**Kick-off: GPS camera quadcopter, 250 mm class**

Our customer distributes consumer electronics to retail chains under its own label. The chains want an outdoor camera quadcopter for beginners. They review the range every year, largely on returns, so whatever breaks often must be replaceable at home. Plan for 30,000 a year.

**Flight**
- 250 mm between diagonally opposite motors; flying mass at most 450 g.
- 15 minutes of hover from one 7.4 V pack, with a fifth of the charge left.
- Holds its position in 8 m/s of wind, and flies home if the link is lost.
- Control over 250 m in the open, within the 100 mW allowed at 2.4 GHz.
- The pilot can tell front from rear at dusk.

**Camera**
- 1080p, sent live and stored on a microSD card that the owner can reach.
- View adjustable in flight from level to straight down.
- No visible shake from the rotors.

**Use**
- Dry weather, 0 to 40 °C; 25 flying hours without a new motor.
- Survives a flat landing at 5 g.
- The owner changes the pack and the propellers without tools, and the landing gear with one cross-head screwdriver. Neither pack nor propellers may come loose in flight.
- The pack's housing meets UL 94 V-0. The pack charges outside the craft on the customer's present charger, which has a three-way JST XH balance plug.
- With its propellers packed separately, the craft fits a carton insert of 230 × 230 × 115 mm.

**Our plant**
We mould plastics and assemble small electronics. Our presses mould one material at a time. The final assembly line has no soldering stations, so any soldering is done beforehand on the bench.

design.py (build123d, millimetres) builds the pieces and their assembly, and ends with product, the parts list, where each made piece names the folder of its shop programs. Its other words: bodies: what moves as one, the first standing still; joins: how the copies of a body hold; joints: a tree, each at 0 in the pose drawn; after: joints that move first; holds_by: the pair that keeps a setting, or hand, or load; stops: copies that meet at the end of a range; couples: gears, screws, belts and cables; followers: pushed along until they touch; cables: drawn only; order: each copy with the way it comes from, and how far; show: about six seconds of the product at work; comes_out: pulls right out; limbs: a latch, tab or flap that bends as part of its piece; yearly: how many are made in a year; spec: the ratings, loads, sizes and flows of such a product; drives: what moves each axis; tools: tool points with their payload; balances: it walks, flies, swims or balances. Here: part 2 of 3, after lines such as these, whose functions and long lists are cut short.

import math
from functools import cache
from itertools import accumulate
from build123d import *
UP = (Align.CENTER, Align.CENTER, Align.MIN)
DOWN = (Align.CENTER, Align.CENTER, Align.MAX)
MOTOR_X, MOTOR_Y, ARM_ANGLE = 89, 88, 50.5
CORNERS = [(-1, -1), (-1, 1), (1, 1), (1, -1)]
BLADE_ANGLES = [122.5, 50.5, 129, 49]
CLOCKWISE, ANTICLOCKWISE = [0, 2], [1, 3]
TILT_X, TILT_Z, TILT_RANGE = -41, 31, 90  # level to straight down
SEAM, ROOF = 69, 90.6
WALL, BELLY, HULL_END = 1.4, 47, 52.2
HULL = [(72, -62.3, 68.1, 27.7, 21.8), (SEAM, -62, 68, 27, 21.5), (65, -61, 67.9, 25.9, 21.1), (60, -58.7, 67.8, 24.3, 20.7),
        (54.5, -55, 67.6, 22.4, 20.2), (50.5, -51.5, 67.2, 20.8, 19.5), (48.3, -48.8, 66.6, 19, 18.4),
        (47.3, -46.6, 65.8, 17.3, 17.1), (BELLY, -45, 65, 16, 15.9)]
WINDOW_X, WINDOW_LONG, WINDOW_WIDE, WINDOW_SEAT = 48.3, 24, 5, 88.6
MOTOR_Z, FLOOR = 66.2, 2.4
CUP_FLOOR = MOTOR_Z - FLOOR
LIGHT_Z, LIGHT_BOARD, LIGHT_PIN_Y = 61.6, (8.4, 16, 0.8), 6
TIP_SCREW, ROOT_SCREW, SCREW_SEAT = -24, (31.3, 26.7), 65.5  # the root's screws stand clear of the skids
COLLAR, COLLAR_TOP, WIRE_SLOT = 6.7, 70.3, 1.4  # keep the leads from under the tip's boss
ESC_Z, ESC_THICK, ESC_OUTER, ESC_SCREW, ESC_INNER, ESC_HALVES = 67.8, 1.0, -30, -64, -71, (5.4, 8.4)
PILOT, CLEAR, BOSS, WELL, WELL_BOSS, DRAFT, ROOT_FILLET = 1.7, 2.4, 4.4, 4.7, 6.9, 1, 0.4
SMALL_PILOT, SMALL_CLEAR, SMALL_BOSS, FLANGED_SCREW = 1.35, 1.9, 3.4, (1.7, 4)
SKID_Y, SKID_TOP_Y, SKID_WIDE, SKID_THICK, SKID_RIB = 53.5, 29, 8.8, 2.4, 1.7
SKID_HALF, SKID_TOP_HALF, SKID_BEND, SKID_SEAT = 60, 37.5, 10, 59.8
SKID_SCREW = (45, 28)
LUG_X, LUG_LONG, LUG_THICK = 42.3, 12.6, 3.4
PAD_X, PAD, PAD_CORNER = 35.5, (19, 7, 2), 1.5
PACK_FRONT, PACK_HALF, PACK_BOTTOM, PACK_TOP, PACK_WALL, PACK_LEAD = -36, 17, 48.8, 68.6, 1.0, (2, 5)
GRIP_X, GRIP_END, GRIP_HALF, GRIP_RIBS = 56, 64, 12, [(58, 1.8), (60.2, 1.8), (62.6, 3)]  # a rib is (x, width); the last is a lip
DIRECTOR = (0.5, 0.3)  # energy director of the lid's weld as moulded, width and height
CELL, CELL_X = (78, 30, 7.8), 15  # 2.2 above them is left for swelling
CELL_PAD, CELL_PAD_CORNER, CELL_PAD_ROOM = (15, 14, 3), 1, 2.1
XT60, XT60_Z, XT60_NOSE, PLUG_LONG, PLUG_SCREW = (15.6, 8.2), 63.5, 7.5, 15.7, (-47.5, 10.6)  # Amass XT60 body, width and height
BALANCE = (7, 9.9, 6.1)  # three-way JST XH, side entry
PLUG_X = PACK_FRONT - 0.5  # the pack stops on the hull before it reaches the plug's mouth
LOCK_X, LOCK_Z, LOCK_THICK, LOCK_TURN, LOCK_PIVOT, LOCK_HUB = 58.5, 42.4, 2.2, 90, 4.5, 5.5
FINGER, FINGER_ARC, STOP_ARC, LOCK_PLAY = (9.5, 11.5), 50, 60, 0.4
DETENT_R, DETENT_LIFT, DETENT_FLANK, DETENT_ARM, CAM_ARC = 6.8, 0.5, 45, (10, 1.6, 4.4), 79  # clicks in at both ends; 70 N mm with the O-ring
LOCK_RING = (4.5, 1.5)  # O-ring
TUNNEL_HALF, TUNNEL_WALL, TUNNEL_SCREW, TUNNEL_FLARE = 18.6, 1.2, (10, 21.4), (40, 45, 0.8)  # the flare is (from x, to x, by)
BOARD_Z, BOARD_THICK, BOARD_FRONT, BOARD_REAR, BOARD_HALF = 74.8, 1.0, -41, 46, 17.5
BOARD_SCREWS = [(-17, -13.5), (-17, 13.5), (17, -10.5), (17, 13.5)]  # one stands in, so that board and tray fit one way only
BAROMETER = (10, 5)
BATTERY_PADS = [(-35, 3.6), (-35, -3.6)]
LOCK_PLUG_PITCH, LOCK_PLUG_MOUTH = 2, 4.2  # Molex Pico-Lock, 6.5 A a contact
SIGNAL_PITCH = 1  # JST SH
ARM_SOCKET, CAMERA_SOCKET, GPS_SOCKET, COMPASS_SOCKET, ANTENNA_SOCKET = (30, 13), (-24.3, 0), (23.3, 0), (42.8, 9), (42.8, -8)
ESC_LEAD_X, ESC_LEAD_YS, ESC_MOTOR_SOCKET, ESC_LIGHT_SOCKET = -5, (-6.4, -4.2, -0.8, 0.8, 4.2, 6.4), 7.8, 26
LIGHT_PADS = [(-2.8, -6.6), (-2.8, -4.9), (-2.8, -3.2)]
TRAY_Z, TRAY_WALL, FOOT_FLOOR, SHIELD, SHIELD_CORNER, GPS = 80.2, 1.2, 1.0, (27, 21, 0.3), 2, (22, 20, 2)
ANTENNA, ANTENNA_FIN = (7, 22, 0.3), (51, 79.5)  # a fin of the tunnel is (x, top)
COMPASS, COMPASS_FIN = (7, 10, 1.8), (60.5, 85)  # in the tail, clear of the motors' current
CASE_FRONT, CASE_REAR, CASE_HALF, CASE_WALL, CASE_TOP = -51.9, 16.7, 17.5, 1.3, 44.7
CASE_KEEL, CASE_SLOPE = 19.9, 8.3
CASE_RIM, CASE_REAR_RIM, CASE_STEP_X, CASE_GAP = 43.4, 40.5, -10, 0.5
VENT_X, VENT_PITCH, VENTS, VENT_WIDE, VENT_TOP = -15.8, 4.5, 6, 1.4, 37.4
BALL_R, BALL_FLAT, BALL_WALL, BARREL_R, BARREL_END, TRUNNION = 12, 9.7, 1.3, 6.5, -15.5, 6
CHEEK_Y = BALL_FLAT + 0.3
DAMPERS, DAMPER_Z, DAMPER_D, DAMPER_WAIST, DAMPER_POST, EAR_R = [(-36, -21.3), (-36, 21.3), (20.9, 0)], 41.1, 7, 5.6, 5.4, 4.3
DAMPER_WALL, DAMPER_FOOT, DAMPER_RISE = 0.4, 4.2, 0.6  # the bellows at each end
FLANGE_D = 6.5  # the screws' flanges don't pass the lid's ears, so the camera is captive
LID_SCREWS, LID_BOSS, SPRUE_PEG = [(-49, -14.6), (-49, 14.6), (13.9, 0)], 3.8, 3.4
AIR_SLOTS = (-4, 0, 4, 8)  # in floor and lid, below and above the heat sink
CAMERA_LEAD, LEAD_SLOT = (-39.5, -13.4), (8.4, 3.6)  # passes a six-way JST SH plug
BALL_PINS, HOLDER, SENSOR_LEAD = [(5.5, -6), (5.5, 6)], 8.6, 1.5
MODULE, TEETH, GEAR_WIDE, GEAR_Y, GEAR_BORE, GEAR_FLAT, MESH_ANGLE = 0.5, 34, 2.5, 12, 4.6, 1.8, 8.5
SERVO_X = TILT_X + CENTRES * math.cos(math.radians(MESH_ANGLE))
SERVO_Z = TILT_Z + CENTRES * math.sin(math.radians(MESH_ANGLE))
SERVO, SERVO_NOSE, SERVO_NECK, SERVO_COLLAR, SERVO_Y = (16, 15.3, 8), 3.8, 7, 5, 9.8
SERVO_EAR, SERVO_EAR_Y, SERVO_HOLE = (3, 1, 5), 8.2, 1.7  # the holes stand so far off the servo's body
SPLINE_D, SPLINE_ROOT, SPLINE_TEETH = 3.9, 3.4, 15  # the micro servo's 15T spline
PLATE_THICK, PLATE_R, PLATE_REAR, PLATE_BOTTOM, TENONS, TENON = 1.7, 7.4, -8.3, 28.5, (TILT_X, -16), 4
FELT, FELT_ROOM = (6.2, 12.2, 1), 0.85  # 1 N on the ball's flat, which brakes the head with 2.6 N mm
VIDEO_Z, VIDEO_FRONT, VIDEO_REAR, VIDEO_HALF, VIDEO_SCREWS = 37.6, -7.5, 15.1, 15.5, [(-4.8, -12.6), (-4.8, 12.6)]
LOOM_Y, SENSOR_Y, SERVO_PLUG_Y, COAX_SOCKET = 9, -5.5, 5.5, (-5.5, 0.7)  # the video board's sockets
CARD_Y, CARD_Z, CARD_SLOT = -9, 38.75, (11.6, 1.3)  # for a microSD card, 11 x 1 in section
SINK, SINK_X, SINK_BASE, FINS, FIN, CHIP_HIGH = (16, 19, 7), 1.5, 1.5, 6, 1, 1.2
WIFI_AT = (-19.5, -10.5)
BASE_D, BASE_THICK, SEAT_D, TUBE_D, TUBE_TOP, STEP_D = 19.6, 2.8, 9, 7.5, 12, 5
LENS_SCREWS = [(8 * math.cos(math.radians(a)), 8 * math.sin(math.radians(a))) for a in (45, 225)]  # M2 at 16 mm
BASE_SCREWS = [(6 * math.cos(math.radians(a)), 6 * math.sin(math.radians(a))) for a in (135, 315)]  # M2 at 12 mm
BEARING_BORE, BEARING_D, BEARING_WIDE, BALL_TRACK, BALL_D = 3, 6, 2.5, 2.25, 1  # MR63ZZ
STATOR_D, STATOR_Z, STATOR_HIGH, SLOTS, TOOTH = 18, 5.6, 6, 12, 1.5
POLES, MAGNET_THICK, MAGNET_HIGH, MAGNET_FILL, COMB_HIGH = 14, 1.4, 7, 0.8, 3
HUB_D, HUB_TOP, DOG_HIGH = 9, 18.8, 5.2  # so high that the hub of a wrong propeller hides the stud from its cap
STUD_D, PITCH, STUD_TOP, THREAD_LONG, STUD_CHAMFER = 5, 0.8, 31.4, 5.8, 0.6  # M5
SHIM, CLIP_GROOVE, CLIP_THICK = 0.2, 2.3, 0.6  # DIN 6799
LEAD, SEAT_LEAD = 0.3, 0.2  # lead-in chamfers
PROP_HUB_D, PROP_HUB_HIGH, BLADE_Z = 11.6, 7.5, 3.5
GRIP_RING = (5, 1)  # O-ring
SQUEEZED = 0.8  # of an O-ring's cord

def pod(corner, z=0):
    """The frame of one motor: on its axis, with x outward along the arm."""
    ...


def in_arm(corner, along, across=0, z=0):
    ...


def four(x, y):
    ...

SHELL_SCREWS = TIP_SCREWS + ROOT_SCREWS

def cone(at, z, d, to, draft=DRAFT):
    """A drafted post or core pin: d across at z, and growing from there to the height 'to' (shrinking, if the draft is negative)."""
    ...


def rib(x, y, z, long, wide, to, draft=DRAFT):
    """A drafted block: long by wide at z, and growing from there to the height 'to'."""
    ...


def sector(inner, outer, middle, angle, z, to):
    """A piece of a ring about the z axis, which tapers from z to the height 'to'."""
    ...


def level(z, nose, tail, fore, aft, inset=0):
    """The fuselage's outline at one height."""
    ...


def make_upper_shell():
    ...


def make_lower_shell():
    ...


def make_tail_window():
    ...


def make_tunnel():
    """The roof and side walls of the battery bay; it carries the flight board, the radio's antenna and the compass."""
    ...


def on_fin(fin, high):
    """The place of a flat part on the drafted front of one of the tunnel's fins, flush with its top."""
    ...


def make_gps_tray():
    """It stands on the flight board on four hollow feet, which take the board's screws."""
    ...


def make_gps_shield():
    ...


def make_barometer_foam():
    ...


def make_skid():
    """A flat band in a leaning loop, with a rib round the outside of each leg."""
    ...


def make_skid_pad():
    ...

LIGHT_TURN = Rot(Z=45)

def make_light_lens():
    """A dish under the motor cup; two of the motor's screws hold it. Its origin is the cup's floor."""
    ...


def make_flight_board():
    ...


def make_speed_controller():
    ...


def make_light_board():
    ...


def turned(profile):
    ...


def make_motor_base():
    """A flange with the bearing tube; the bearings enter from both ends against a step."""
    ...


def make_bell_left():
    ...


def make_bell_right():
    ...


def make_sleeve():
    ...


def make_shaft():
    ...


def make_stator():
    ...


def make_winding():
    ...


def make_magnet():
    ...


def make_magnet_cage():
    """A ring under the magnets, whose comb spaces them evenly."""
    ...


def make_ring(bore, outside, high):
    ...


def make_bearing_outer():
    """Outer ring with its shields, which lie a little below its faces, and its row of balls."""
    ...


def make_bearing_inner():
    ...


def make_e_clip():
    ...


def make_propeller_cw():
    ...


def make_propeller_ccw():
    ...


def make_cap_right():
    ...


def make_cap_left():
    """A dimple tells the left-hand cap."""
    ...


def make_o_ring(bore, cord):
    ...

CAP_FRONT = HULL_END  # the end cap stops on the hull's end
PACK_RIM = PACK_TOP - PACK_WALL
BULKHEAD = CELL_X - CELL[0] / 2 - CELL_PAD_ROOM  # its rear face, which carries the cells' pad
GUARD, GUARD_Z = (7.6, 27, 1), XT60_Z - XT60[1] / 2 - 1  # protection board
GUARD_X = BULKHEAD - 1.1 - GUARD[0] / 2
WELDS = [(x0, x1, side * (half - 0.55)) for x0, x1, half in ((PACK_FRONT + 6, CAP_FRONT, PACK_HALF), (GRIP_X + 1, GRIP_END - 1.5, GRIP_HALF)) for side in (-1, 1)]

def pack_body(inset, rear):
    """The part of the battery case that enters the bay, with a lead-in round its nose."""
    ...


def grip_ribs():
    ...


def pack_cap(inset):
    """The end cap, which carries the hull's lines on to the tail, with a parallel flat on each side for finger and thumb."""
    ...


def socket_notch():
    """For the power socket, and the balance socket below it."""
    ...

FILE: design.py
def make_battery_case():
    with BuildPart() as bearers:  # of the protection board, and the bulkhead that takes the plug's push and the cells' weight in a crash
        add([rib(GUARD_X, y, GUARD_Z, GUARD[0] + 1.6, 1, PACK_BOTTOM + 0.5, 0.5) for y in (-7, 7)])
        add(rib(BULKHEAD - 0.5, 0, PACK_RIM - 2, 1, CELL_PAD[1] + 1.5, PACK_BOTTOM + 0.5, 0.5))
        add(pack_body(PACK_WALL / 2, CAP_FRONT), mode=Mode.INTERSECT)
    with BuildPart() as case:
        add(pack_body(0, CAP_FRONT + 0.9))
        add(pack_cap(0))
        add([cone(at, PACK_TOP, d, BELLY + 2.5, -0.6) for at, d in grip_ribs()])
        split(bisect_by=Plane.XY.offset(PACK_RIM), keep=Keep.BOTTOM)
        add(pack_cap(1.2), mode=Mode.SUBTRACT)
        add(pack_body(PACK_WALL, CAP_FRONT + 2.4), mode=Mode.SUBTRACT)
        add(bearers.part)
        add(socket_notch(), mode=Mode.SUBTRACT)
        with Locations((LOCK_X, 0)):  # pivot, stop and detent cam of the lock
            add(cone((0, 0), BELLY + 2.4, BOSS, BELLY + 0.5))
            add(cone((0, 0), BELLY + 0.5, LOCK_PIVOT, LOCK_Z - SQUEEZED * LOCK_RING[1], -0.5))
            add(sector(LOCK_HUB - 2, LOCK_HUB + 0.7, 0, STOP_ARC, BELLY + 0.5, LOCK_Z + LOCK_THICK + 0.3))
            add(sector(LOCK_HUB + 0.3, DETENT_R + DETENT_LIFT, -LOCK_TURN / 2, CAM_ARC, BELLY + 1.1, LOCK_Z + LOCK_THICK + 0.3))
            add(cone((0, 0), BELLY + 1.4, PILOT - 0.05, LOCK_Z - 2, 0.5), mode=Mode.SUBTRACT)
        for x0, x1, y in WELDS:  # energy directors as moulded; they melt when the lid is welded down on the rim
            with BuildSketch(Plane.YZ.offset(x0)):
                Polygon((y - DIRECTOR[0] / 2, PACK_RIM), (y + DIRECTOR[0] / 2, PACK_RIM), (y, PACK_RIM + DIRECTOR[1]), align=None)
            extrude(amount=x1 - x0)
    return case.part


def make_battery_lid():
    with BuildPart() as lid:
        with BuildSketch(Plane.XY.offset(PACK_RIM)):
            add(level(0, *HULL[1][1:], 0.15))
            with Locations((CAP_FRONT + 0.2, 0)):
                Rectangle(200, 100, align=(Align.MAX, Align.CENTER), mode=Mode.SUBTRACT)
            with Locations((GRIP_X + 10, -GRIP_HALF - 9), (GRIP_X + 10, GRIP_HALF + 9)):
                Rectangle(20, 20, mode=Mode.SUBTRACT)
            side = [(PACK_FRONT, PACK_HALF - PACK_LEAD[0]), (PACK_FRONT + PACK_LEAD[1], PACK_HALF), (CAP_FRONT + 1, PACK_HALF), (CAP_FRONT + 1, GRIP_HALF), (GRIP_END, GRIP_HALF)]
            Polygon(*[(x, -y) for x, y in side], *side[::-1], align=None)
            for at, d in grip_ribs():
                with Locations(at):
                    Circle(d / 2)
        extrude(amount=PACK_WALL)
        inside = PACK_HALF - PACK_WALL - 0.15  # tongues that locate it for welding
        with Locations(*[(10, side * (inside - 0.45), PACK_RIM) for side in (-1, 1)]):
            Box(80, 0.9, 0.9, align=DOWN)
        with Locations(*[(PACK_FRONT + PACK_WALL + 0.6, side * 11, PACK_RIM) for side in (-1, 1)]):
            Box(0.9, 5, 0.9, align=DOWN)
    return lid.part


def make_battery_lock():
    """A quarter-turn lever under the end cap; its finger hooks before the catch on the belly."""
    top, (long, thick, high), side = BELLY - LOCK_Z, DETENT_ARM, -DETENT_R - 0.3
    foot = 0.2 + (thick + 0.3) / math.tan(math.radians(DETENT_FLANK))
    nose = [(0.2, -DETENT_R), (-0.2, -DETENT_R), (-foot, side - thick), (foot, side - thick)]
    with BuildPart() as lock:
        with BuildSketch(Plane.XY.offset(LOCK_THICK)):
            with Locations((-1.6, 0)):
                RectangleRounded(20.4, 2 * LOCK_HUB + 0.6, 3)
        extrude(amount=-LOCK_THICK, taper=DRAFT)
        add(sector(*FINGER, 180, FINGER_ARC, LOCK_THICK, top - LOCK_PLAY))
        add(cone((0, 0), top, 2 * LOCK_HUB, LOCK_THICK))
        add(sector(LOCK_HUB - 2.3, LOCK_HUB + 1, -LOCK_TURN / 2, STOP_ARC + LOCK_TURN, top + 0.5, LOCK_THICK), mode=Mode.SUBTRACT)
        add(rib(6.5, 0, -2.5, 3.4, 2, 0))
        with BuildSketch(Plane.XY.offset(LOCK_THICK)):  # the detent's spring arm, on its root
            Polygon((-long - 2, side - thick), (0, side - thick), (0, side), (-long, side), (-long, -3), (-long - 2, -3), align=None)
            Polygon(*nose, align=None)
        extrude(amount=-high, taper=0.6)
        with BuildSketch(Plane.XY.offset(LOCK_THICK)):
            Polygon(*nose, align=None)
        extrude(amount=top - LOCK_PLAY - LOCK_THICK)
        add(cone((0, 0), 0, LOCK_PIVOT + 0.25, top, 0.5), mode=Mode.SUBTRACT)
    return lock.part


def make_cell_pad():
    with BuildPart() as pad:
        with BuildSketch():
            RectangleRounded(CELL_PAD[0], CELL_PAD[1], CELL_PAD_CORNER)
        extrude(amount=CELL_PAD[2])
    return pad.part


def make_protection_board():
    """Its tongue carries the balance socket, through which the pack is charged."""
    mouth = PACK_FRONT - GUARD_X
    with BuildPart() as board:
        Box(*GUARD, align=UP)
        with Locations((mouth, 0, GUARD[2])):
            Box(BALANCE[0], BALANCE[1], BALANCE[2] + GUARD[2], align=(Align.MIN, Align.CENTER, Align.MAX))
        with Locations((mouth, 0, -BALANCE[2] / 2)):
            Box(2 * BALANCE[0] - 3, BALANCE[1] - 1.6, BALANCE[2] - 1.6, mode=Mode.SUBTRACT)
    return board.part


def make_cell():
    with BuildPart() as cell:
        Box(*CELL, align=UP)
        fillet(edges().filter_by(Axis.X), 2)
    return cell.part


def xt60_outline(shrink=0):
    """The keyed section of an XT60, across x: plus lies at the square end (+y), minus at the chamfered one."""
    with BuildSketch(Plane.YZ) as outline:
        Rectangle(XT60[0] - 2 * shrink, XT60[1] - 2 * shrink)
        chamfer(vertices().group_by(Axis.X)[0], 2.4 - 0.6 * shrink)
    return outline.sketch


def xt60_contacts(d):
    with BuildSketch(Plane.YZ) as contacts:
        with GridLocations(7.2, 0, 2, 1):
            Circle(d / 2)
    return contacts.sketch


def make_battery_socket():
    """The pack's half, whose live contacts lie sunk in its nose."""
    with BuildPart() as socket:
        extrude(xt60_outline(1.05), -XT60_NOSE)
        chamfer(faces().sort_by(Axis.X)[0].edges(), 0.6)
        extrude(xt60_outline(), 8)
        extrude(xt60_contacts(3.54), -XT60_NOSE, mode=Mode.SUBTRACT)
    return socket.part


def make_battery_plug():
    """The craft's half: two pins in a shroud, with its leads out of the top."""
    with BuildPart() as plug:
        extrude(xt60_outline(), -PLUG_LONG)
        with BuildSketch(Plane.XY.offset(-0.6)):
            with Locations((PLUG_SCREW[0] - PLUG_X, 0)):
                SlotCenterToCenter(2 * PLUG_SCREW[1], 4.8, rotation=90)
                with Locations((0, -PLUG_SCREW[1]), (0, PLUG_SCREW[1])):
                    Circle(CLEAR / 2, mode=Mode.SUBTRACT)
        extrude(amount=1.2)
        extrude(xt60_outline(0.9), -XT60_NOSE, mode=Mode.SUBTRACT)
        extrude(xt60_contacts(3.5).moved(Pos(-XT60_NOSE)), XT60_NOSE - 1)
    return plug.part


def make_slab(long, wide, high):
    with BuildPart() as slab:
        Box(long, wide, high, align=UP)
    return slab.part


# ---------------------------------------------------------------- camera

def camera_tub(inset):
    """The camera case's outside, drawn in by inset: a sloping keel between round ends."""
    lean, slope, top = math.tan(math.radians(DRAFT)), math.tan(math.radians(CASE_SLOPE)), CASE_TOP + 1
    front, rear, half = CASE_FRONT + inset, CASE_REAR - inset, CASE_HALF - inset
    keel = [CASE_KEEL + inset + (x - TILT_X) * slope for x in (front, rear)]
    with BuildPart() as tub:
        with BuildSketch(Plane.XZ):
            Polygon((front - 12 * lean, top), (front + 15 * lean, keel[0]), (rear - 15 * lean, keel[1]), (rear + 4 * lean, top), align=None)
            nose, heel = vertices().sort_by(Axis.Y)[:2]
            fillet(nose, 10.8 - inset)
            fillet(vertices().sort_by_distance(heel)[0], 6.5 - inset)
        extrude(amount=half + 2, both=True)
        with BuildSketch(Plane.YZ):
            Polygon((-half, top + 1), (-half + 30 * lean, top - 29), (half - 30 * lean, top - 29), (half, top + 1), align=None)
        extrude(amount=80, both=True, mode=Mode.INTERSECT)
        fillet([e for e in edges() if all(abs(v.Y) > half - 1 for v in (e @ 0, e @ 0.5)) and (e @ 0.5).Z < top - 0.1], 2.2 - inset)
    return tub.part


def vents():
    """Six slots in each side, their feet following the keel."""
    with BuildPart() as slots:
        with BuildSketch(Plane.XZ):
            for k in range(VENTS):
                high = 8.4 - 0.55 * k
                with Locations((VENT_X + k * VENT_PITCH, VENT_TOP - high / 2)):
                    SlotOverall(high, VENT_WIDE, rotation=90)
        extrude(amount=CASE_HALF + 25, both=True)
        Box(200, 2 * (CASE_HALF - CASE_WALL - 0.8), 200, mode=Mode.SUBTRACT)
    return slots.part


def ball_bay():
    """The opening in which the ball head turns, open to the top."""
    with BuildPart() as bay:
        add(rib(TILT_X - 4.3, 0, CASE_KEEL - 5, 27.4, 2 * CHEEK_Y - 0.1, CASE_TOP + 2, 0.5))
    return bay.part


def stepped(x, low, to, reach):
    """The space between the camera's stepped seam and the height 'to'."""
    with BuildPart() as space:
        with BuildSketch(Plane.XZ):
            Polygon((CASE_FRONT - reach, CASE_RIM), (x - 1.5, CASE_RIM), (x, low), (CASE_REAR + reach, low), (CASE_REAR + reach, to), (CASE_FRONT - reach, to), align=None)
        extrude(amount=CASE_HALF + reach, both=True)
    return space.part


def above_rim(reach=5):
    return stepped(CASE_STEP_X, CASE_REAR_RIM, CASE_RIM + reach, reach)


def below_skirt(reach=5):
    return stepped(CASE_STEP_X + CASE_GAP, CASE_REAR_RIM + CASE_GAP, CASE_REAR_RIM - reach, reach)


def rear_notches():
    """For the memory card and for the loom's plug."""
    return [rib(CASE_REAR, CARD_Y, CARD_Z, 4, CARD_SLOT[0], CASE_RIM), rib(CASE_REAR, LOOM_Y, VIDEO_Z + 1, 4, 8.6, CASE_RIM)]


def floor_slots():
    return [rib(x, 0, CASE_KEEL + 3, VENT_WIDE, 14, CASE_KEEL + 12) for x in AIR_SLOTS]


def skirt_notch():
    """Where the lid's skirt leaves room for the card, the rear damper and the loom's plug."""
    left, right = CARD_Y - CARD_SLOT[0] / 2, LOOM_Y + 4.3
    return rib(CASE_REAR + 4, (left + right) / 2, CASE_RIM, 12, right - left, CASE_REAR_RIM - 1)


SERVO_FRONT = SERVO_X - SERVO_NOSE
SERVO_HOLES = (SERVO_FRONT - SERVO_HOLE, SERVO_FRONT + SERVO[0] + SERVO_HOLE)
PLATE_Y = CHEEK_Y + PLATE_THICK / 2


def plate_outline(lean=0):
    """The tilt plate from the side; with a lean, the seat that it drops into."""
    front = TILT_X - PLATE_R
    with BuildSketch(Plane.XZ.offset(-PLATE_Y)) as outline:
        with Locations((TILT_X, TILT_Z)):
            Circle(PLATE_R)
        Polygon((front - lean, CASE_RIM), (front, TILT_Z), (TILT_X, PLATE_BOTTOM), (PLATE_REAR, PLATE_BOTTOM), (PLATE_REAR, CASE_RIM), align=None)
    return outline.sketch


@cache
def make_camera_case():
    with BuildPart() as inside:
        add([rib(TILT_X - 2.5, side * (CHEEK_Y + 0.6), CASE_RIM, 21, 1.3, CASE_KEEL - 2, 0.5) for side in (-1, 1)])
        add(rib(PLATE_REAR - 1.5, PLATE_Y, PLATE_BOTTOM + 2, 1.2, 5.5, CASE_KEEL, 0.5))
        extrude(plate_outline(0.2), PLATE_THICK / 2 + 0.05, both=True, mode=Mode.SUBTRACT)
        add([rib(x, y, CASE_RIM, LID_BOSS, LID_BOSS, CASE_KEEL, 0.5) for x, y in LID_SCREWS])
        add([cone(at, VIDEO_Z, BOSS, CASE_KEEL, 0.5) for at in VIDEO_SCREWS])
        add([rib(VIDEO_REAR - 1.5, side * (VIDEO_HALF - 2.5), VIDEO_Z, 5, 1, CASE_KEEL, 0.5) for side in (-1, 1)])
        add(camera_tub(CASE_WALL / 2), mode=Mode.INTERSECT)
    with BuildPart() as case:
        add(camera_tub(0))
        add(above_rim(), mode=Mode.SUBTRACT)
        add(camera_tub(CASE_WALL), mode=Mode.SUBTRACT)
        add(inside.part)
        add(ball_bay(), mode=Mode.SUBTRACT)
        with BuildSketch(Plane.XZ):  # fork for the left trunnion
            with Locations((TILT_X, TILT_Z)):
                Circle(TRUNNION / 2 + 0.1)
                Polygon((-TRUNNION / 2 - 0.1, 0), (TRUNNION / 2 + 0.1, 0), (TRUNNION / 2 + 0.35, 15), (-TRUNNION / 2 - 0.35, 15), align=None)
        extrude(amount=CHEEK_Y + 2, mode=Mode.SUBTRACT)
        add(vents(), mode=Mode.SUBTRACT)
        add([*rear_notches(), *floor_slots()], mode=Mode.SUBTRACT)
        add([cone(at, CASE_RIM - 6, SMALL_PILOT - 0.05, CASE_TOP, 0.5) for at in LID_SCREWS], mode=Mode.SUBTRACT)
        add([cone(at, VIDEO_Z - 6.2, PILOT - 0.05, VIDEO_Z + 1, 0.5) for at in VIDEO_SCREWS], mode=Mode.SUBTRACT)
    return case.part


def make_camera_lid():
    middle, long, skirt = (CASE_FRONT + CASE_REAR) / 2 - 0.05, CASE_REAR - CASE_FRONT + 0.2, CASE_REAR_RIM + CASE_GAP
    with BuildPart() as lid:
        with BuildSketch(Plane.XY.offset(skirt)):
            with Locations((middle, 0)):
                RectangleRounded(long, 2 * CASE_HALF, 2.2)
        extrude(amount=CASE_TOP - skirt, taper=2)
        fillet(edges().group_by(Axis.Z)[-1], 1.1)
        with BuildSketch(Plane.XY.offset(skirt)):
            with Locations((middle, 0)):
                RectangleRounded(long - 2 * CASE_WALL, 2 * (CASE_HALF - CASE_WALL), 0.9)
        extrude(amount=CASE_RIM - skirt, taper=2, mode=Mode.SUBTRACT)
        add([below_skirt(), skirt_notch()], mode=Mode.SUBTRACT)
        with BuildSketch(Plane.XY.offset(CASE_RIM)):  # ears for the dampers
            with Locations(*map(Location, DAMPERS, (90, -90, 180))):
                Circle(EAR_R)
                Rectangle(EAR_R + 2, 2 * EAR_R, align=(Align.MIN, Align.CENTER))
        extrude(amount=CASE_WALL)
        # a prong that closes the left trunnion's fork, and a tongue that guides the card to its holder
        add(rib(TILT_X, -CHEEK_Y - 0.8, TILT_Z + TRUNNION / 2 + 0.1, TRUNNION - 0.1, 1.1, CASE_RIM, 0.5))
        add(rib(CASE_REAR - 0.8, CARD_Y, CARD_Z + CARD_SLOT[1], 1.2, CARD_SLOT[0] - 0.4, CASE_RIM, 0.5))
        with BuildSketch(Plane.XY.offset(CASE_RIM)):
            with Locations(*DAMPERS):
                Circle(DAMPER_WAIST / 2)
            with Locations(*LID_SCREWS):
                Circle(SMALL_CLEAR / 2)
            Circle(SPRUE_PEG / 2 + 1)
            with Locations(*[(x, PLATE_Y) for x in TENONS]):
                Rectangle(TENON + 0.2, PLATE_THICK + 0.1)
            with Locations(*[(x, side * 9.5) for x in AIR_SLOTS for side in (-1, 1)]):
                SlotOverall(9, VENT_WIDE, rotation=90)
        extrude(amount=CASE_WALL, mode=Mode.SUBTRACT)
    return lid.part


def make_damper():
    """A thin-walled grommet: its waist lies in an ear of the camera's lid, between two bellows whose cones flex."""
    high, low, wall = BELLY - DAMPER_Z, CASE_RIM - DAMPER_Z, DAMPER_WALL
    bore, foot, waist, rim = SMALL_BOSS / 2, DAMPER_FOOT / 2, DAMPER_WAIST / 2, DAMPER_D / 2
    knee = wall + DAMPER_RISE * (rim - wall - foot) / (rim - foot)
    half = [(waist - wall, low - wall), (rim - wall, low - wall), (rim - wall, knee), (foot, wall), (bore, wall),
            (bore, 0), (foot, 0), (rim, DAMPER_RISE), (rim, low), (waist, low)]
    return turned(half + [(r, high - z) for r, z in half[::-1]])


def make_tilt_plate():
    """It carries the head's right trunnion and the servo, and so sets the gears' centres."""
    back = CHEEK_Y + PLATE_THICK
    with BuildPart() as plate:
        extrude(plate_outline(), PLATE_THICK / 2, both=True)
        with Locations(*[(x, PLATE_Y, CASE_RIM) for x in TENONS]):
            Box(TENON, PLATE_THICK, CASE_WALL - 0.1, align=UP)
        add(along_y(TILT_X, TILT_Z, back, TRUNNION + 2.4, GEAR_Y, 0))
        add([along_y(x, SERVO_Z, SERVO_EAR_Y, 2 * SERVO_HOLE - 0.2, CHEEK_Y, 0) for x in SERVO_HOLES])
        add(along_y(SERVO_HOLES[0], SERVO_Z, SERVO_EAR_Y, SMALL_CLEAR - 0.2, SERVO_EAR_Y - SERVO_EAR[1], 0))
        add([along_y(TILT_X, TILT_Z, CHEEK_Y, FELT[1] + 0.2, BALL_FLAT + FELT_ROOM, 0), along_y(TILT_X, TILT_Z, CHEEK_Y, TRUNNION + 0.2, GEAR_Y, 0),
             along_y(SERVO_X, SERVO_Z, CHEEK_Y, SERVO_NECK + 0.1, back, 0), along_y(SERVO_HOLES[1], SERVO_Z, SERVO_EAR_Y, SMALL_PILOT, back, 0)], mode=Mode.SUBTRACT)
        chamfer([edges().sort_by_distance(at)[0] for at in ((TILT_X, BALL_FLAT + FELT_ROOM, TILT_Z), (SERVO_X, CHEEK_Y, SERVO_Z))], LEAD)
    return plate.part


def make_friction_washer():
    return make_ring(*FELT)


def d_shape(d):
    """The keyed section of the tilt gear's bore, across z."""
    with BuildSketch() as section:
        Circle(d / 2)
        with Locations((GEAR_FLAT + (d - GEAR_BORE) / 2, 0)):
            Rectangle(d, d, align=(Align.MIN, Align.CENTER), mode=Mode.SUBTRACT)
    return section.sketch


def spline(play=0):
    """The section of the servo's output, across z."""
    corners = [Vector((SPLINE_ROOT if k % 2 else SPLINE_D) / 2 + play, 0).rotate(Axis.Z, k * 180 / SPLINE_TEETH) for k in range(2 * SPLINE_TEETH)]
    with BuildSketch() as section:
        Polygon(*corners, align=None)
    return section.sketch


GEAR_PLANE = Plane((0, 0, 0), x_dir=(math.cos(math.radians(MESH_ANGLE)), 0, math.sin(math.radians(MESH_ANGLE))), z_dir=(0, 1, 0))


def along_y(x, z, y, d, to, draft=DRAFT):
    return cone((x, -z), y, d, to, draft).moved(Rot(X=-90))


def ball(inset):
    with BuildPart() as body:
        Sphere(BALL_R - inset, rotation=(90, 0, 0))
        Box(40, 2 * (BALL_FLAT - inset), 40, mode=Mode.INTERSECT)
    return body.part


def head_half(side):
    """Half of the ball head, with the lens barrel, a square pocket for the lens holder and one trunnion."""
    with BuildPart() as inside:
        add(rib(-4.9, 0, 0, 1.1, 30, BALL_R, 0.5).moved(Rot(X=-90 * side)))
        add([rib(-2, z * (HOLDER / 2 + 0.65), 0, 5, 1.2, BALL_R, 0.5).moved(Rot(X=-90 * side)) for z in (-1, 1)])
        add([along_y(x, z, 0, 3.6, side * BALL_R) for x, z in BALL_PINS])
        add(ball(BALL_WALL / 2), mode=Mode.INTERSECT)
    with BuildPart() as half:
        add(ball(0))
        with BuildSketch():
            Polygon((-8, 0), (-8, BARREL_R + 0.5), (BARREL_END + 0.9, BARREL_R), (BARREL_END + 0.2, BARREL_R - 0.7), (BARREL_END, 0), align=None)
        revolve(axis=Axis.X)
        add(along_y(0, 0, side * 5, TRUNNION, side * GEAR_Y, 0))
        chamfer(faces().sort_by(Axis.Y)[-1 if side > 0 else 0].edges(), SEAT_LEAD)
        add(ball(BALL_WALL), mode=Mode.SUBTRACT)
        split(bisect_by=Plane.XZ, keep=Keep.BOTTOM if side > 0 else Keep.TOP)
        add(inside.part)
        with Locations(Location((-10, 0, 0), (0, 90, 0))):
            Cylinder(4.05, 14, mode=Mode.SUBTRACT)
    return half.part


def lead_slit():
    """From the left trunnion's bore to the joint face, so that the sensor's lead is laid in with its plugs on."""
    return rib(BALL_R / 2 + 0.5, 0, GEAR_Y, BALL_R + 1, SENSOR_LEAD + 0.1, 0, 0.5).moved(Rot(X=90))


def make_head_left():
    with BuildPart() as half:
        add(head_half(-1))
        add([along_y(0, 0, -GEAR_Y, 3.6, -5), lead_slit()], mode=Mode.SUBTRACT)
        add([along_y(x, z, -2.6, 1.7, 1, 0) for x, z in BALL_PINS], mode=Mode.SUBTRACT)
    return half.part


def make_head_right():
    with BuildPart() as half:
        add(head_half(1))
        extrude(d_shape(GEAR_BORE + 0.06).moved(GEAR_PLANE.offset(GEAR_Y).location), GEAR_WIDE)
        chamfer(faces().sort_by(Axis.Y)[-1].edges(), LEAD)
        add([along_y(0, 0, GEAR_Y - 1.4, 3.2, 5), along_y(0, 0, GEAR_Y + GEAR_WIDE, SMALL_PILOT, 5, 0)], mode=Mode.SUBTRACT)
        add([along_y(x, z, -2, 1.5, 0, 0) for x, z in BALL_PINS])
    return half.part


GEAR_ROOT, TOOTH_ANGLE = MODULE * (TEETH / 2 - 1.25), 360 / TEETH


def gear_tooth():
    """An involute tooth on the x axis, with 0.1 of backlash a pair."""
    pitch, pressure = MODULE * TEETH / 2, math.radians(20)
    base, root, tip = pitch * math.cos(pressure), GEAR_ROOT - 0.05, pitch + MODULE

    def flank(r, side):
        roll = math.acos(min(base / r, 1))
        angle = (math.pi * MODULE / 2 - 0.05) / (2 * pitch) + math.tan(pressure) - pressure - math.tan(roll) + roll
        return r * math.cos(angle), side * r * math.sin(angle)

    with BuildSketch() as tooth:
        with BuildLine():
            for side in (-1, 1):
                ThreePointArc(*[flank(r, side) for r in (root, pitch, tip)])
            for r in (root, tip):
                Line(flank(r, -1), flank(r, 1))
        make_face()
    return tooth.sketch


def timing_dot(angle):
    """The two gears' dots face each other when the head is level and the servo at its end."""
    return cone((GEAR_ROOT - 0.7, 0), GEAR_WIDE - 0.3, 0.6, GEAR_WIDE, 20).moved(Rot(Z=angle))


def make_tilt_gear():
    """The head's gear: a sector, with a tooth or two to spare at each end of the tilt."""
    count = math.ceil(TILT_RANGE / TOOTH_ANGLE) + 3
    rays = [Vector(2 * GEAR_ROOT, 0).rotate(Axis.Z, k * TOOTH_ANGLE) for k in (-1.5, count / 2 - 1.5, count - 1.5)]
    with BuildPart() as gear:
        with BuildSketch():
            Circle(GEAR_ROOT)
            Polygon((0, 0), *rays, align=None, mode=Mode.INTERSECT)
            Circle(TRUNNION / 2 + 1.2)
            with PolarLocations(0, count, -TOOTH_ANGLE, count * TOOTH_ANGLE):
                add(gear_tooth())
            add(d_shape(GEAR_BORE), mode=Mode.SUBTRACT)
        extrude(amount=GEAR_WIDE)
        chamfer(faces().sort_by(Axis.Z)[0].inner_wires()[0].edges(), SEAT_LEAD)
        add(timing_dot(0), mode=Mode.SUBTRACT)
    return gear.part


def make_servo_pinion():
    with BuildPart() as gear:
        with BuildSketch():
            Circle(GEAR_ROOT)
            with PolarLocations(0, TEETH):
                add(gear_tooth())
            add(spline(0.02), mode=Mode.SUBTRACT)
        extrude(amount=GEAR_WIDE)
        with Locations((0, 0, GEAR_WIDE / 2)):
            add(make_ring(SPLINE_D + 3, 2 * GEAR_ROOT - 2.6, GEAR_WIDE), mode=Mode.SUBTRACT)
        add([cone((0, 0), 0, SPLINE_D + 2 * SEAT_LEAD, 0.6, -45), timing_dot(180 - TOOTH_ANGLE / 2)], mode=Mode.SUBTRACT)
    return gear.part


def make_servo_case():
    """Its origin lies on the output's axis, in the face that the neck stands on."""
    ears = SERVO_EAR_Y - SERVO_Y
    with BuildPart() as case:
        with Locations((-SERVO_NOSE, 0, 0)):
            Box(*SERVO, align=(Align.MIN, Align.MAX, Align.CENTER))
        with Locations((SERVO[0] / 2 - SERVO_NOSE, ears, 0)):
            Box(SERVO[0] + 2 * SERVO_EAR[0], *SERVO_EAR[1:], align=(Align.CENTER, Align.MAX, Align.CENTER))
        add(along_y(0, 0, 0, SERVO_NECK, PLATE_THICK, 0))
        add([along_y(x - SERVO_X, 0, ears, SMALL_CLEAR, ears - SERVO_EAR[1], 0) for x in SERVO_HOLES], mode=Mode.SUBTRACT)
        add(along_y(0, 0, PLATE_THICK, SERVO_COLLAR + 0.1, -3, 0), mode=Mode.SUBTRACT)
    return case.part


def make_servo_output():
    """Its origin is the gear's seat."""
    with BuildPart() as output:
        Cylinder(SERVO_COLLAR / 2, GEAR_Y - SERVO_Y + 3, align=DOWN)
        extrude(spline(), GEAR_WIDE)
        with Locations((0, 0, GEAR_WIDE)):
            Hole(SMALL_PILOT / 2, FLANGED_SCREW[1] + 1)
    return output.part


def make_camera_module():
    """It looks along z from the face of its lens holder."""
    with BuildPart() as module:
        add(turned([(0, 0), (4, 0), (4, 10), (3.3, 10), (2.2, 10.45), (0, 10.7)]))
        Box(HOLDER, HOLDER, 4.5, align=DOWN)
    return module.part


def make_video_board():
    """Card and loom go in from behind, through the case; sensor, servo and antenna are plugged in on top, while the lid is off."""
    sockets = [(VIDEO_REAR, CARD_Y, -14, 13, 1.7), (VIDEO_REAR, LOOM_Y, -4.3, 8, 2.9), (VIDEO_FRONT, SENSOR_Y, 4, 8, 1.8), (VIDEO_FRONT, SERVO_PLUG_Y, 4.3, 5, 2.9)]
    with BuildPart() as board:
        with BuildSketch():
            with Locations((VIDEO_FRONT, 0)):
                RectangleRounded(VIDEO_REAR - VIDEO_FRONT, 2 * VIDEO_HALF, 1, align=(Align.MIN, Align.CENTER))
            with Locations(LID_SCREWS[-1]):
                Rectangle(LID_BOSS + 0.6, LID_BOSS + 0.6, mode=Mode.SUBTRACT)
            with Locations(*VIDEO_SCREWS):
                Circle(CLEAR / 2, mode=Mode.SUBTRACT)
        extrude(amount=1)
        for x, y, deep, wide, high in sockets:  # microSD, six-way JST SH, micro-coax, three-way JST SH
            with Locations((x + deep / 2, y, 1)):
                Box(abs(deep), wide, high, align=UP)
        with Locations((VIDEO_REAR, CARD_Y, CARD_Z - VIDEO_Z)):
            Box(26, *CARD_SLOT, align=UP, mode=Mode.SUBTRACT)
        with Locations((*COAX_SOCKET, 1)):  # U.FL
            Cylinder(1, 1.3, align=UP)
        with Locations((SINK_X, 0, 0)):
            Box(SINK[0] - 2, SINK[1] - 2, CHIP_HIGH, align=DOWN)
    return board.part


def sink_section():
    """The (x, z) corners of the heat sink, whose fins hang from its base."""
    pitch, corners = (SINK[0] - FIN) / (FINS - 1), []
    for k in range(FINS):
        x = k * pitch - SINK[0] / 2
        corners += [(x, -SINK_BASE if k else 0), (x, -SINK[2]), (x + FIN, -SINK[2]), (x + FIN, -SINK_BASE if k < FINS - 1 else 0)]
    return corners


def make_heat_sink():
    """Taped under the video board's processor; its fins run from the vents of one side to those of the other."""
    with BuildPart() as sink:
        with BuildSketch(Plane.XZ):
            Polygon(*sink_section(), align=None)
        extrude(amount=SINK[1] / 2, both=True)
    return sink.part


def on_floor(x, y):
    """The place of a flat part on the camera case's sloping floor, long side forward."""
    return Location((x, y, CASE_KEEL + CASE_WALL + (x - TILT_X) * math.tan(math.radians(CASE_SLOPE))), (0, -CASE_SLOPE, 90))


def make_gps_module():
    with BuildPart() as module:
        Box(*GPS, align=UP)
        with BuildSketch(Plane.XY.offset(GPS[2])):
            RectangleRounded(18, 18, 2)
        extrude(amount=4)
    return module.part


# ---------------------------------------------------------------- screws

def make_screw(d, long, head_d, head_high, point, flange=0):
    """A pan-head screw with a cross recess."""
    r, head = d / 2, head_d / 2
    under = [(flange / 2, 0), (flange / 2, 0.5), (head, 0.5)] if flange else [(head, 0)]
    with BuildPart() as screw:
        add(turned([(0, -long), (0.2 if point > 1 else r - point, -long), (r, point - long), (r, 0), *under,
                    (head, 0.65 * head_high), (0.65 * head, head_high), (0, head_high)]))
        with Locations((0, 0, head_high)):
            Box(head, head / 4, head_high / 2, align=DOWN, mode=Mode.SUBTRACT)
            Box(head / 4, head, head_high / 2, align=DOWN, mode=Mode.SUBTRACT)
    return screw.part


def from_below(x, y, z):
    return Location((x, y, z), (180, 0, 0))


if __name__ == "__main__":
    motors = [pod(corner, MOTOR_Z) for corner in CORNERS]
    rotors = [Location((x, y, MOTOR_Z), (0, 0, angle)) for (x, y), angle in zip(four(MOTOR_X, MOTOR_Y), BLADE_ANGLES)]
    hubs = [rotor * Pos(Z=HUB_TOP) for rotor in rotors]
    bearing_heights = (0, TUBE_TOP - BEARING_WIDE)
    head = Pos(TILT_X, 0, TILT_Z)
    wheel = head * GEAR_PLANE.offset(GEAR_Y).location
    pinion = Pos(SERVO_X, GEAR_Y, SERVO_Z) * GEAR_PLANE.location * Rot(Z=TOOTH_ANGLE / 2)
    board_top = BOARD_Z + BOARD_THICK

    skid, pad, lens, light, controller = make_skid(), make_skid_pad(), make_light_lens(), make_light_board(), make_speed_controller()
    base, stator, winding, sleeve, shaft, magnet = make_motor_base(), make_stator(), make_winding(), make_sleeve(), make_shaft(), make_magnet()
    outer_ring, inner_ring, cage = make_bearing_outer(), make_bearing_inner(), make_magnet_cage()
    shim, clip, grip_ring, damper, cell = make_ring(3.05, 4.4, SHIM), make_e_clip(), make_o_ring(*GRIP_RING), make_damper(), make_cell()
    propeller_cw, propeller_ccw, cap_left, cap_right = make_propeller_cw(), make_propeller_ccw(), make_cap_left(), make_cap_right()
    tapping_screw, skid_screw = (make_screw(2.2, long, 4.2, 1.83, 1.76) for long in (6.5, 9.5))
    small_screw, washer_screw = make_screw(1.7, 6, 3.2, 1.41, 1.36), make_screw(*FLANGED_SCREW, 3.2, 0.9, 0.2, FLANGE_D)
    motor_screw, lens_screw = (make_screw(2, long, 4, 1.6, 0.24) for long in (5, 6))

    assembly = Compound(children=[
        Location() * make_lower_shell(),  # Lower shell-1
        Location() * make_upper_shell(),  # Upper shell-1
        Pos(WINDOW_X, 0, WINDOW_SEAT) * make_tail_window(),  # Tail window-1
        Location() * make_tunnel(),  # Battery tunnel-1
        Pos(Z=BOARD_Z) * make_flight_board(),  # Flight board-1
        Pos(*BAROMETER, board_top) * make_barometer_foam(),  # Barometer foam-1
        Location() * make_gps_tray(),  # GPS tray-1
        Pos(Z=TRAY_Z + TRAY_WALL) * make_gps_shield(),  # GPS shield-1
        Pos(Z=TRAY_Z + TRAY_WALL + SHIELD[2]) * make_gps_module(),  # GPS module-1
        on_fin(COMPASS_FIN, COMPASS[0]) * make_slab(*COMPASS),  # Compass module-1
        on_fin(ANTENNA_FIN, ANTENNA[0]) * make_slab(*ANTENNA),  # Radio antenna-1
        Pos(PLUG_X, 0, XT60_Z) * make_battery_plug(),  # Battery plug-1

        *[pod(corner, ESC_Z) * Pos(ESC_SCREW) * controller for corner in CORNERS],  # Speed controller
        *[pod(corner, CUP_FLOOR) * lens for corner in CORNERS],  # Light lens
        *[pod(corner, LIGHT_Z) * LIGHT_TURN * Rot(X=180) * light for corner in CORNERS],  # Light board
        *[Rot(Z=angle) * skid for angle in (0, 180)],  # Skid
        *[Pos(x, y) * pad for x, y in four(PAD_X, SKID_Y + 0.5)],  # Skid pad
        *[motor * base for motor in motors],  # Motor base
        *[motor * stator for motor in motors],  # Stator
        *[motor * winding for motor in motors],  # Winding
        *[motor * Pos(Z=z) * outer_ring for motor in motors for z in bearing_heights],  # Bearing outer ring
        *[rotor * Pos(Z=z) * inner_ring for rotor in rotors for z in bearing_heights],  # Bearing inner ring
        *[rotors[k] * make_bell_left() for k in CLOCKWISE],  # Bell left-hand
        *[rotors[k] * make_bell_right() for k in ANTICLOCKWISE],  # Bell right-hand
        *[rotor * sleeve for rotor in rotors],  # Rotor sleeve
        *[rotor * cage for rotor in rotors],  # Magnet cage
        *[rotor * Rot(Z=k * 360 / POLES) * magnet for rotor in rotors for k in range(POLES)],  # Magnet
        *[rotor * shaft for rotor in rotors],  # Shaft
        *[rotor * Pos(Z=-SHIM) * shim for rotor in rotors],  # Shim
        *[Pos(rotor.position) * Pos(Z=-SHIM - CLIP_THICK) * clip for rotor in rotors],  # E-clip
        *[hubs[k] * propeller_cw for k in CLOCKWISE],  # Propeller CW
        *[hubs[k] * propeller_ccw for k in ANTICLOCKWISE],  # Propeller CCW
        *[hub * Pos(Z=PROP_HUB_HIGH - SQUEEZED * GRIP_RING[1] / 2) * grip_ring for hub in hubs],  # Grip ring
        *[hubs[k] * Pos(Z=PROP_HUB_HIGH) * cap_left for k in CLOCKWISE],  # Cap left-hand
        *[hubs[k] * Pos(Z=PROP_HUB_HIGH) * cap_right for k in ANTICLOCKWISE],  # Cap right-hand
        Location() * make_camera_case(),  # Camera case-1
        Location() * make_camera_lid(),  # Camera lid-1
        head * make_head_left(),  # Head left-1
        head * make_head_right(),  # Head right-1
        head * Location((-4.3, 0, 0), (0, -90, 0)) * make_camera_module(),  # Camera module-1
        Location() * make_tilt_plate(),  # Tilt plate-1
        head * GEAR_PLANE.offset(BALL_FLAT + FELT_ROOM - FELT[2]).location * make_friction_washer(),  # Friction washer-1
        wheel * make_tilt_gear(),  # Tilt gear-1
        pinion * make_servo_pinion(),  # Servo pinion-1
        *[place * Pos(Z=GEAR_WIDE) * washer_screw for place in (wheel, pinion)],  # Gear screw
        Pos(SERVO_X, SERVO_Y, SERVO_Z) * make_servo_case(),  # Servo case-1
        pinion * make_servo_output(),  # Servo output-1
        Location((SERVO_HOLES[1], SERVO_EAR_Y - SERVO_EAR[1], SERVO_Z), (90, 0, 0)) * small_screw,  # Servo screw-1
        Pos(Z=VIDEO_Z) * make_video_board(),  # Video board-1
        Pos(SINK_X, 0, VIDEO_Z - CHIP_HIGH) * make_heat_sink(),  # Heat sink-1
        on_floor(*WIFI_AT) * make_slab(*ANTENNA),  # Wi-Fi antenna-1
        *[Pos(x, y, DAMPER_Z) * damper for x, y in DAMPERS],  # Damper
        Location() * make_battery_case(),  # Battery case-1
        Location() * make_battery_lid(),  # Battery lid-1
        *[Pos(CELL_X, 0, PACK_BOTTOM + PACK_WALL + k * CELL[2]) * cell for k in (0, 1)],  # Cell
        Location((BULKHEAD, 0, PACK_BOTTOM + PACK_WALL + CELL[2]), (0, 90, 0)) * make_cell_pad(),  # Cell pad-1
        Pos(GUARD_X, 0, GUARD_Z) * make_protection_board(),  # Protection board-1
        Pos(PACK_FRONT, 0, XT60_Z) * make_battery_socket(),  # Battery socket-1
        Pos(LOCK_X, 0, LOCK_Z) * make_battery_lock(),  # Battery lock-1
        Pos(LOCK_X, 0, LOCK_Z - SQUEEZED * LOCK_RING[1] / 2) * make_o_ring(*LOCK_RING),  # Friction ring-1
        from_below(LOCK_X, 0, LOCK_Z - SQUEEZED * LOCK_RING[1]) * make_screw(2.2, 6.5, 4.2, 1.83, 1.76, 8),  # Lock screw-1
        *[motor * from_below(x, y, -FLOOR) * motor_screw for motor in motors for x, y in BASE_SCREWS],  # Motor screw
        *[motor * from_below(x, y, -FLOOR - 1) * lens_screw for motor in motors for x, y in LENS_SCREWS],  # Lens screw
        *[from_below(x, y, SCREW_SEAT) * tapping_screw for x, y in SHELL_SCREWS],  # Shell screw
        *[Pos(in_arm(corner, ESC_SCREW, 0, ESC_Z + ESC_THICK)) * tapping_screw for corner in CORNERS],  # Controller screw
        *[from_below(x, y, SKID_SEAT - LUG_THICK) * skid_screw for x, y in four(*SKID_SCREW)],  # Skid screw
        *[Pos(x, y, SEAM + TUNNEL_WALL) * tapping_screw for x, y in four(*TUNNEL_SCREW)],  # Tunnel screw
        *[Pos(x, y, board_top + FOOT_FLOOR) * tapping_screw for x, y in BOARD_SCREWS],  # Board screw
        *[Pos(PLUG_SCREW[0], side * PLUG_SCREW[1], XT60_Z + 0.6) * tapping_screw for side in (-1, 1)],  # Plug screw
        *[from_below(x, y, DAMPER_Z) * washer_screw for x, y in DAMPERS],  # Camera screw
        *[Pos(x, y, CASE_TOP) * small_screw for x, y in LID_SCREWS],  # Lid screw
        *[Pos(x, y, VIDEO_Z + 1) * tapping_screw for x, y in VIDEO_SCREWS],  # Video screw
    ])


# ---------------------------------------------------------------- wiring

def lead(d, colour, start, points, end, bodies=None):
    """A cable through points, which leaves and arrives in the given directions."""
    points = [Vector(p) for p in points]
    ways = [Vector(start), *((b - a).normalized() + (c - b).normalized() for a, b, c in zip(points, points[1:], points[2:])), Vector(end)]
    return {"d": d, "finish": f"{colour} rubber",
            "through": [[body, list(p), list(way.normalized())] for body, p, way in zip(bodies or ["frame"] * len(points), points, ways)]}


def loom(d, pin_1, start, points, end):
    """Plus, minus and signals in the order of the socket's pins, of which the first lies toward pin_1 along y; like cores are drawn as one"""
    pitch = pin_1 * SIGNAL_PITCH
    first, last = [(x, y + pitch / 2, z) for x, y, z in (points[0], points[-1])]
    minus = [first, *points[1:-1], last]
    return [lead(d, colour, start, [(x, y + k * pitch, z) for x, y, z in minus], end) for k, colour in ((1, "red"), (0, "black"), (-1, "white"))]


def arc(x, z, r, y, angles):
    """Points on a bend about an axis along y; the angles count from the rear upward."""
    return [(x + r * math.cos(math.radians(a)), y, z + r * math.sin(math.radians(a))) for a in angles]


def arm_leads(k):
    corner = sx, sy = CORNERS[k]
    board, esc, slot, hand = BOARD_Z + BOARD_THICK, ESC_Z + ESC_THICK, (WELL_BOSS + WIRE_SLOT) / 2, sx * sy

    def at(along, across, z):
        return in_arm(corner, along, across, z)

    def way(along, across, z):
        return Vector(at(along, across, z)) - Vector(at(0, 0, 0))

    leads = []
    # The speed controller's pigtail: two of its six leads pass on one side of the root's boss, four on the other
    cores = [(1.2, "red"), (1.2, "red"), (0.9, "blue"), (0.9, "white"), (1.2, "black"), (1.2, "black")][::hand]
    passes = [(8.8, 71.2), (8.6, 72.6), (2.2, 76.2), (0.6, 76.2), (-1.1, 76.4), (-2.8, 76.4)]
    for lane, ((d, colour), (beside, z), across) in enumerate(zip(cores, passes, ESC_LEAD_YS[::-1])):
        mouth = (sx * (ARM_SOCKET[0] + (lane - 2.5) * LOCK_PLUG_PITCH), sy * (ARM_SOCKET[1] + LOCK_PLUG_MOUTH), board + 1)
        leads.append(lead(d, colour, (0, sy, 0), [mouth, at(-84, hand * beside, z), at(-74, hand * across, 71.8), at(ESC_SCREW + ESC_LEAD_X, hand * across, esc)], way(1, 0, -1.3)))
    # The phases. Red and yellow change places in the plug of a motor that turns clockwise
    ways = (-0.5, -1.5, 1.5) if k in CLOCKWISE else (-1.5, -0.5, 1.5)
    passes = [(-3.3, 70.4, -slot, 68.1), (-3, 71.7, -slot, 69.4), (3.3, 71.2, slot, 69.4)]
    for n, (colour, pin, (beside, high, side, z)) in enumerate(zip(("red", "yellow", "black"), ways, passes)):
        run = [(ESC_SCREW + ESC_MOTOR_SOCKET + LOCK_PLUG_MOUTH, pin * LOCK_PLUG_PITCH, esc + 1), (-46, pin * LOCK_PLUG_PITCH, high), (-41, beside, high), (-33, 1.15 * beside, high - 0.4),
               (TIP_SCREW, side, z), (-15, 1.8 * (n - 1), 68.3 + 0.3 * n), (-10.5, 1.25 * (n - 1), 68.3), (-6.8, 1.25 * (n - 1), MOTOR_Z + STATOR_Z - 1.5)]
        leads.append(lead(1.2, colour, way(1, 0, 0), [at(*p) for p in run], way(1, 0, 1.3)))
    # The light
    for colour, side, pad in zip(("red", "blue"), (-0.4, 0.4), (LIGHT_PADS[1], LIGHT_PADS[1 + sx])):
        light = (LIGHT_TURN * Rot(X=180) * Pos(*pad)).position
        run = [(ESC_SCREW + ESC_LIGHT_SOCKET + 2.6, side, esc + 1.4), (-30, 2 + side, esc + 0.7), (TIP_SCREW, slot, 67.9 + side), (-19, 2.6 + side, 67.3), (-14.5, 0.3 + side, 67),
               (-11.2, side, 66.9), (-8.8, side, 64.8), (light.X, light.Y, LIGHT_Z)]
        leads.append(lead(0.7, colour, way(1, 0, 0), [at(*p) for p in run], way(1, 0.3, -1.2)))
    return leads


def body_leads():
    board, cells, gap, plugs = BOARD_Z + BOARD_THICK, CELL_X - CELL[0] / 2, (CASE_TOP + BELLY) / 2, VIDEO_Z + 2.4
    leads = [lead(2.8, colour, (0, 0, 1), [(-50.2, y, XT60_Z + XT60[1] / 2), *arc(-41.7, 70.5, 8.5, y, (145, 90)), (x, y, board)], (1, 0, -1.25))
             for colour, (x, y) in zip(("red", "black"), BATTERY_PADS)]
    down, side = CAMERA_LEAD[0] - 2.5, CAMERA_LEAD[1]
    leads += [
        # The camera's loom leaves the belly, lies slack above the lid and is plugged in from behind
        *loom(0.9, -1, (0, 0, 1), [(*CAMERA_SOCKET, board), (CAMERA_SOCKET[0], 0, board + 4), (-28, -3, board + 8), (-35, -10, board + 7), (down - 1.5, side, board), (down, side, SEAM - 6),
                               *arc(down + 3, gap + 3, 3, side, (180, 225, 270)), (-34, side + 0.5, gap), (-20, -2, gap), (-6, LOOM_Y - 0.5, gap),
                               *arc(CASE_REAR + 2, (gap + plugs) / 2, (gap - plugs) / 2, LOOM_Y, (90, 45, 0, -45, -90)), (VIDEO_REAR, LOOM_Y, plugs)], (-1, 0, 0)),
        *loom(0.8, 1, (0, 0, 1), [(*GPS_SOCKET, board), *arc(GPS_SOCKET[0] - 3, TRAY_Z + 0.4, 3, 0, (0, 45, 90)), (GPS[0] / 2, 0, TRAY_Z + 3.2)], (-1, 0, 0)),
        *loom(0.8, 1, (0, 0, 1), [(*COMPASS_SOCKET, board), *arc(COMPASS_SOCKET[0] + 3, board + 4, 3, COMPASS_SOCKET[1], (180, 135)), (47, 8.3, board + 7),
                               (COMPASS_FIN[0] - 0.5 - COMPASS[2], 2, COMPASS_FIN[1] - 3)], (1, 0, 0)),
        lead(0.8, "grey", (1, 0, 1), [(*ANTENNA_SOCKET, board), (46, ANTENNA_SOCKET[1], board + 1.7), (ANTENNA_FIN[0] - 0.8, ANTENNA_SOCKET[1], board + 1.7)], (1, 0, 0)),
        lead(0.8, "grey", (1, 0, 0.6), [(WIFI_AT[0] + 2, -8.5, 25), (-12, -7, 27.5), (-10.2, -2.5, 33), (-10, 0.3, 36.8), (-8, COAX_SOCKET[1], plugs - 0.4), (*COAX_SOCKET, plugs - 0.4)], (1, 0, 0)),
        lead(SENSOR_LEAD, "black", (0, -1, 0), [(TILT_X - 0.6, -HOLDER / 2, TILT_Z), (TILT_X, -9, TILT_Z), (TILT_X + 0.1, -10.6, TILT_Z), (TILT_X + 1.6, -13.5, TILT_Z),
                                                (TILT_X + 5, -14.8, TILT_Z), (-27, -14.5, TILT_Z + 1), (-18, -11.5, 36), (-11, -6.2, VIDEO_Z + 1.7), (VIDEO_FRONT, SENSOR_Y, VIDEO_Z + 1.9)],
             (1, 0, 0), ["camera head"] * 2 + ["frame"] * 7),
    ]
    foot = SERVO_Y - SERVO[1]
    for colour, k in (("brown", -0.8), ("red", 0), ("orange", 0.8)):  # out of the servo's foot and back over its top
        x, y = SERVO_X + 3 + k, SERVO_PLUG_Y - k
        leads.append(lead(0.7, colour, (0, -1, 0), [(x, foot, SERVO_Z), (x, foot - 3.2, (SERVO_Z + plugs) / 2), (x, foot, plugs), (x, y - 5, plugs), (x + 5, y, plugs),
                                                    (VIDEO_FRONT, y, plugs)], (1, 0, 0)))
    for colour, y, cell in (("red", 11, 1), ("white", -11, 1), ("white", -11, 0), ("black", 11, 0)):
        ends = [(cells, y, PACK_BOTTOM + PACK_WALL + (cell + 0.5) * CELL[2]), (GUARD_X, y, GUARD_Z + GUARD[2] / 2 + (cell - 0.5) * 2.4)]
        leads.append(lead(2, colour, Vector(ends[1]) - Vector(ends[0]), ends, Vector(ends[1]) - Vector(ends[0]), ["battery"] * 2))
    return leads


# ---------------------------------------------------------------- product

def copies(name, count, first=1):
    return [f"{name}-{k}" for k in range(first, first + count)]


def handed(k, clockwise, anticlockwise):
    return f"{clockwise if k in CLOCKWISE else anticlockwise}-{k // 2 + 1}"


def bell_of(k):
    return handed(k, "Bell left-hand", "Bell right-hand")


def magnets_of(k):
    return copies("Magnet", POLES, POLES * k + 1)


def bearing_of(k, upper):
    return [f"Bearing {ring} ring-{2 * k + 1 + upper}" for ring in ("outer", "inner")]


def put(names, way, travel=40):
    return {"put": names if isinstance(names, list) else [names], "from": list(way), "travel": travel}


ABOVE, BELOW, LEFT, RIGHT = (0, 0, 1), (0, 0, -1), (0, -1, 0), (0, 1, 0)


def motor_steps(k):
    n = k + 1
    return [
        {"group": f"magnet ring {n}", "steps": [{"put": [f"Rotor sleeve-{n}"]}, put(f"Magnet cage-{n}", BELOW), put(magnets_of(k), ABOVE)]},
        # Each rotor is balanced with a dab of putty inside its bell
        {"group": f"rotor {n}", "steps": [{"put": [bell_of(k)]}, put(f"Shaft-{n}", BELOW), put(f"@magnet ring {n}", BELOW)]},
        {"group": f"motor {n}", "steps": [{"put": [f"Motor base-{n}"]}, put(bearing_of(k, 0), BELOW), put(bearing_of(k, 1), ABOVE),
                                          put([f"Stator-{n}", f"Winding-{n}"], ABOVE), put(f"@rotor {n}", ABOVE), put(f"Shim-{n}", BELOW),
                                          put(f"E-clip-{n}", (-1, 0, 0), 15)]},
        put(f"@motor {n}", ABOVE),
        put(copies("Motor screw", 2, 2 * k + 1), BELOW),
        {"group": f"light {n}", "steps": [{"put": [f"Light lens-{n}"]}, put(f"Light board-{n}", ABOVE)]},
        put(f"@light {n}", BELOW),
        put(copies("Lens screw", 2, 2 * k + 1), BELOW),
    ]


def made(folder, material, finish, **more):
    return {"folder": folder, "material": material, "finish": finish, **more}


def bought(name, material, finish, grams):
    return {"bought": name, "material": material, "finish": finish, "grams": grams}


def flanged_screw(d, long, pitch, grams, more=""):
    return {**bought(f"flanged tapping screw {d} x {long}{more}", "steel", "blackened steel", grams),
            "threads": [{"male": True, "d": d, "pitch": -pitch, "from": [0, 0, 0], "to": [0, 0, -long]}]}


def m5(male, start, end):
    return [{"male": male, "d": STUD_D, "pitch": PITCH, "from": [0, 0, start], "to": [0, 0, end]}]


BLACK, ALUMINIUM, SILVER = "#1c1c1e plastic", "aluminium 6061-T6", "aluminium"
TAPPING = {"bought": "TAPPING 2.2x6.5", "finish": "blackened steel"}
SMALL_TAPPING = {**TAPPING, "bought": "TAPPING 1.7x6"}
STATOR = "wound stator 1806, 12 slots, 1500 rpm/V, 7.4 V 7 A, with Pico-Lock plug"
MICRO_SERVO = "micro servo 2 g, 5 V, 0.03 N m, 15T spline"
SPIN = [-1 if k in CLOCKWISE else 1 for k in range(4)]

product = {
    "name": "GPS camera quadcopter",
    "yearly": 30000,
    "balances": True,
    "pieces": {
        "Lower shell": made("lower_shell", "ABS", BLACK),
        "Upper shell": made("upper_shell", "ABS", BLACK),
        "Tail window": made("tail_window", "PC", "#d9dbde plastic"),  # milky, so that the status lamp glows through
        "Battery tunnel": made("battery_tunnel", "ABS", BLACK),
        "GPS tray": made("gps_tray", "ABS", "dark grey plastic"),
        "GPS shield": made("gps_shield", "copper", "copper"),
        "Barometer foam": made("barometer_foam", "foam", "dark grey foam"),
        "Flight board": made("flight_board", "FR4", "green"),
        "Speed controller": made("speed_controller", "FR4", "green"),
        "Light board": made("light_board", "FR4", "white"),
        "Light lens": made("light_lens", "PC", "clear"),
        "Skid": made("skid", "PA6", BLACK),
        "Skid pad": made("skid_pad", "rubber EPDM", "black rubber"),
        "Motor base": made("motor_base", ALUMINIUM, SILVER),
        # The left-hand threads are listed by their size alone; they tighten as the rotor turns clockwise
        "Bell left-hand": made("bell_left", ALUMINIUM, SILVER, threads=m5(True, STUD_TOP - THREAD_LONG, STUD_TOP)),
        "Bell right-hand": made("bell_right", ALUMINIUM, SILVER, threads=m5(True, STUD_TOP - THREAD_LONG, STUD_TOP)),
        "Rotor sleeve": made("rotor_sleeve", "mild steel S235", "nickel"),
        "Magnet cage": made("magnet_cage", "PA6", BLACK),
        "Shaft": made("shaft", "stainless steel 420", "stainless steel"),
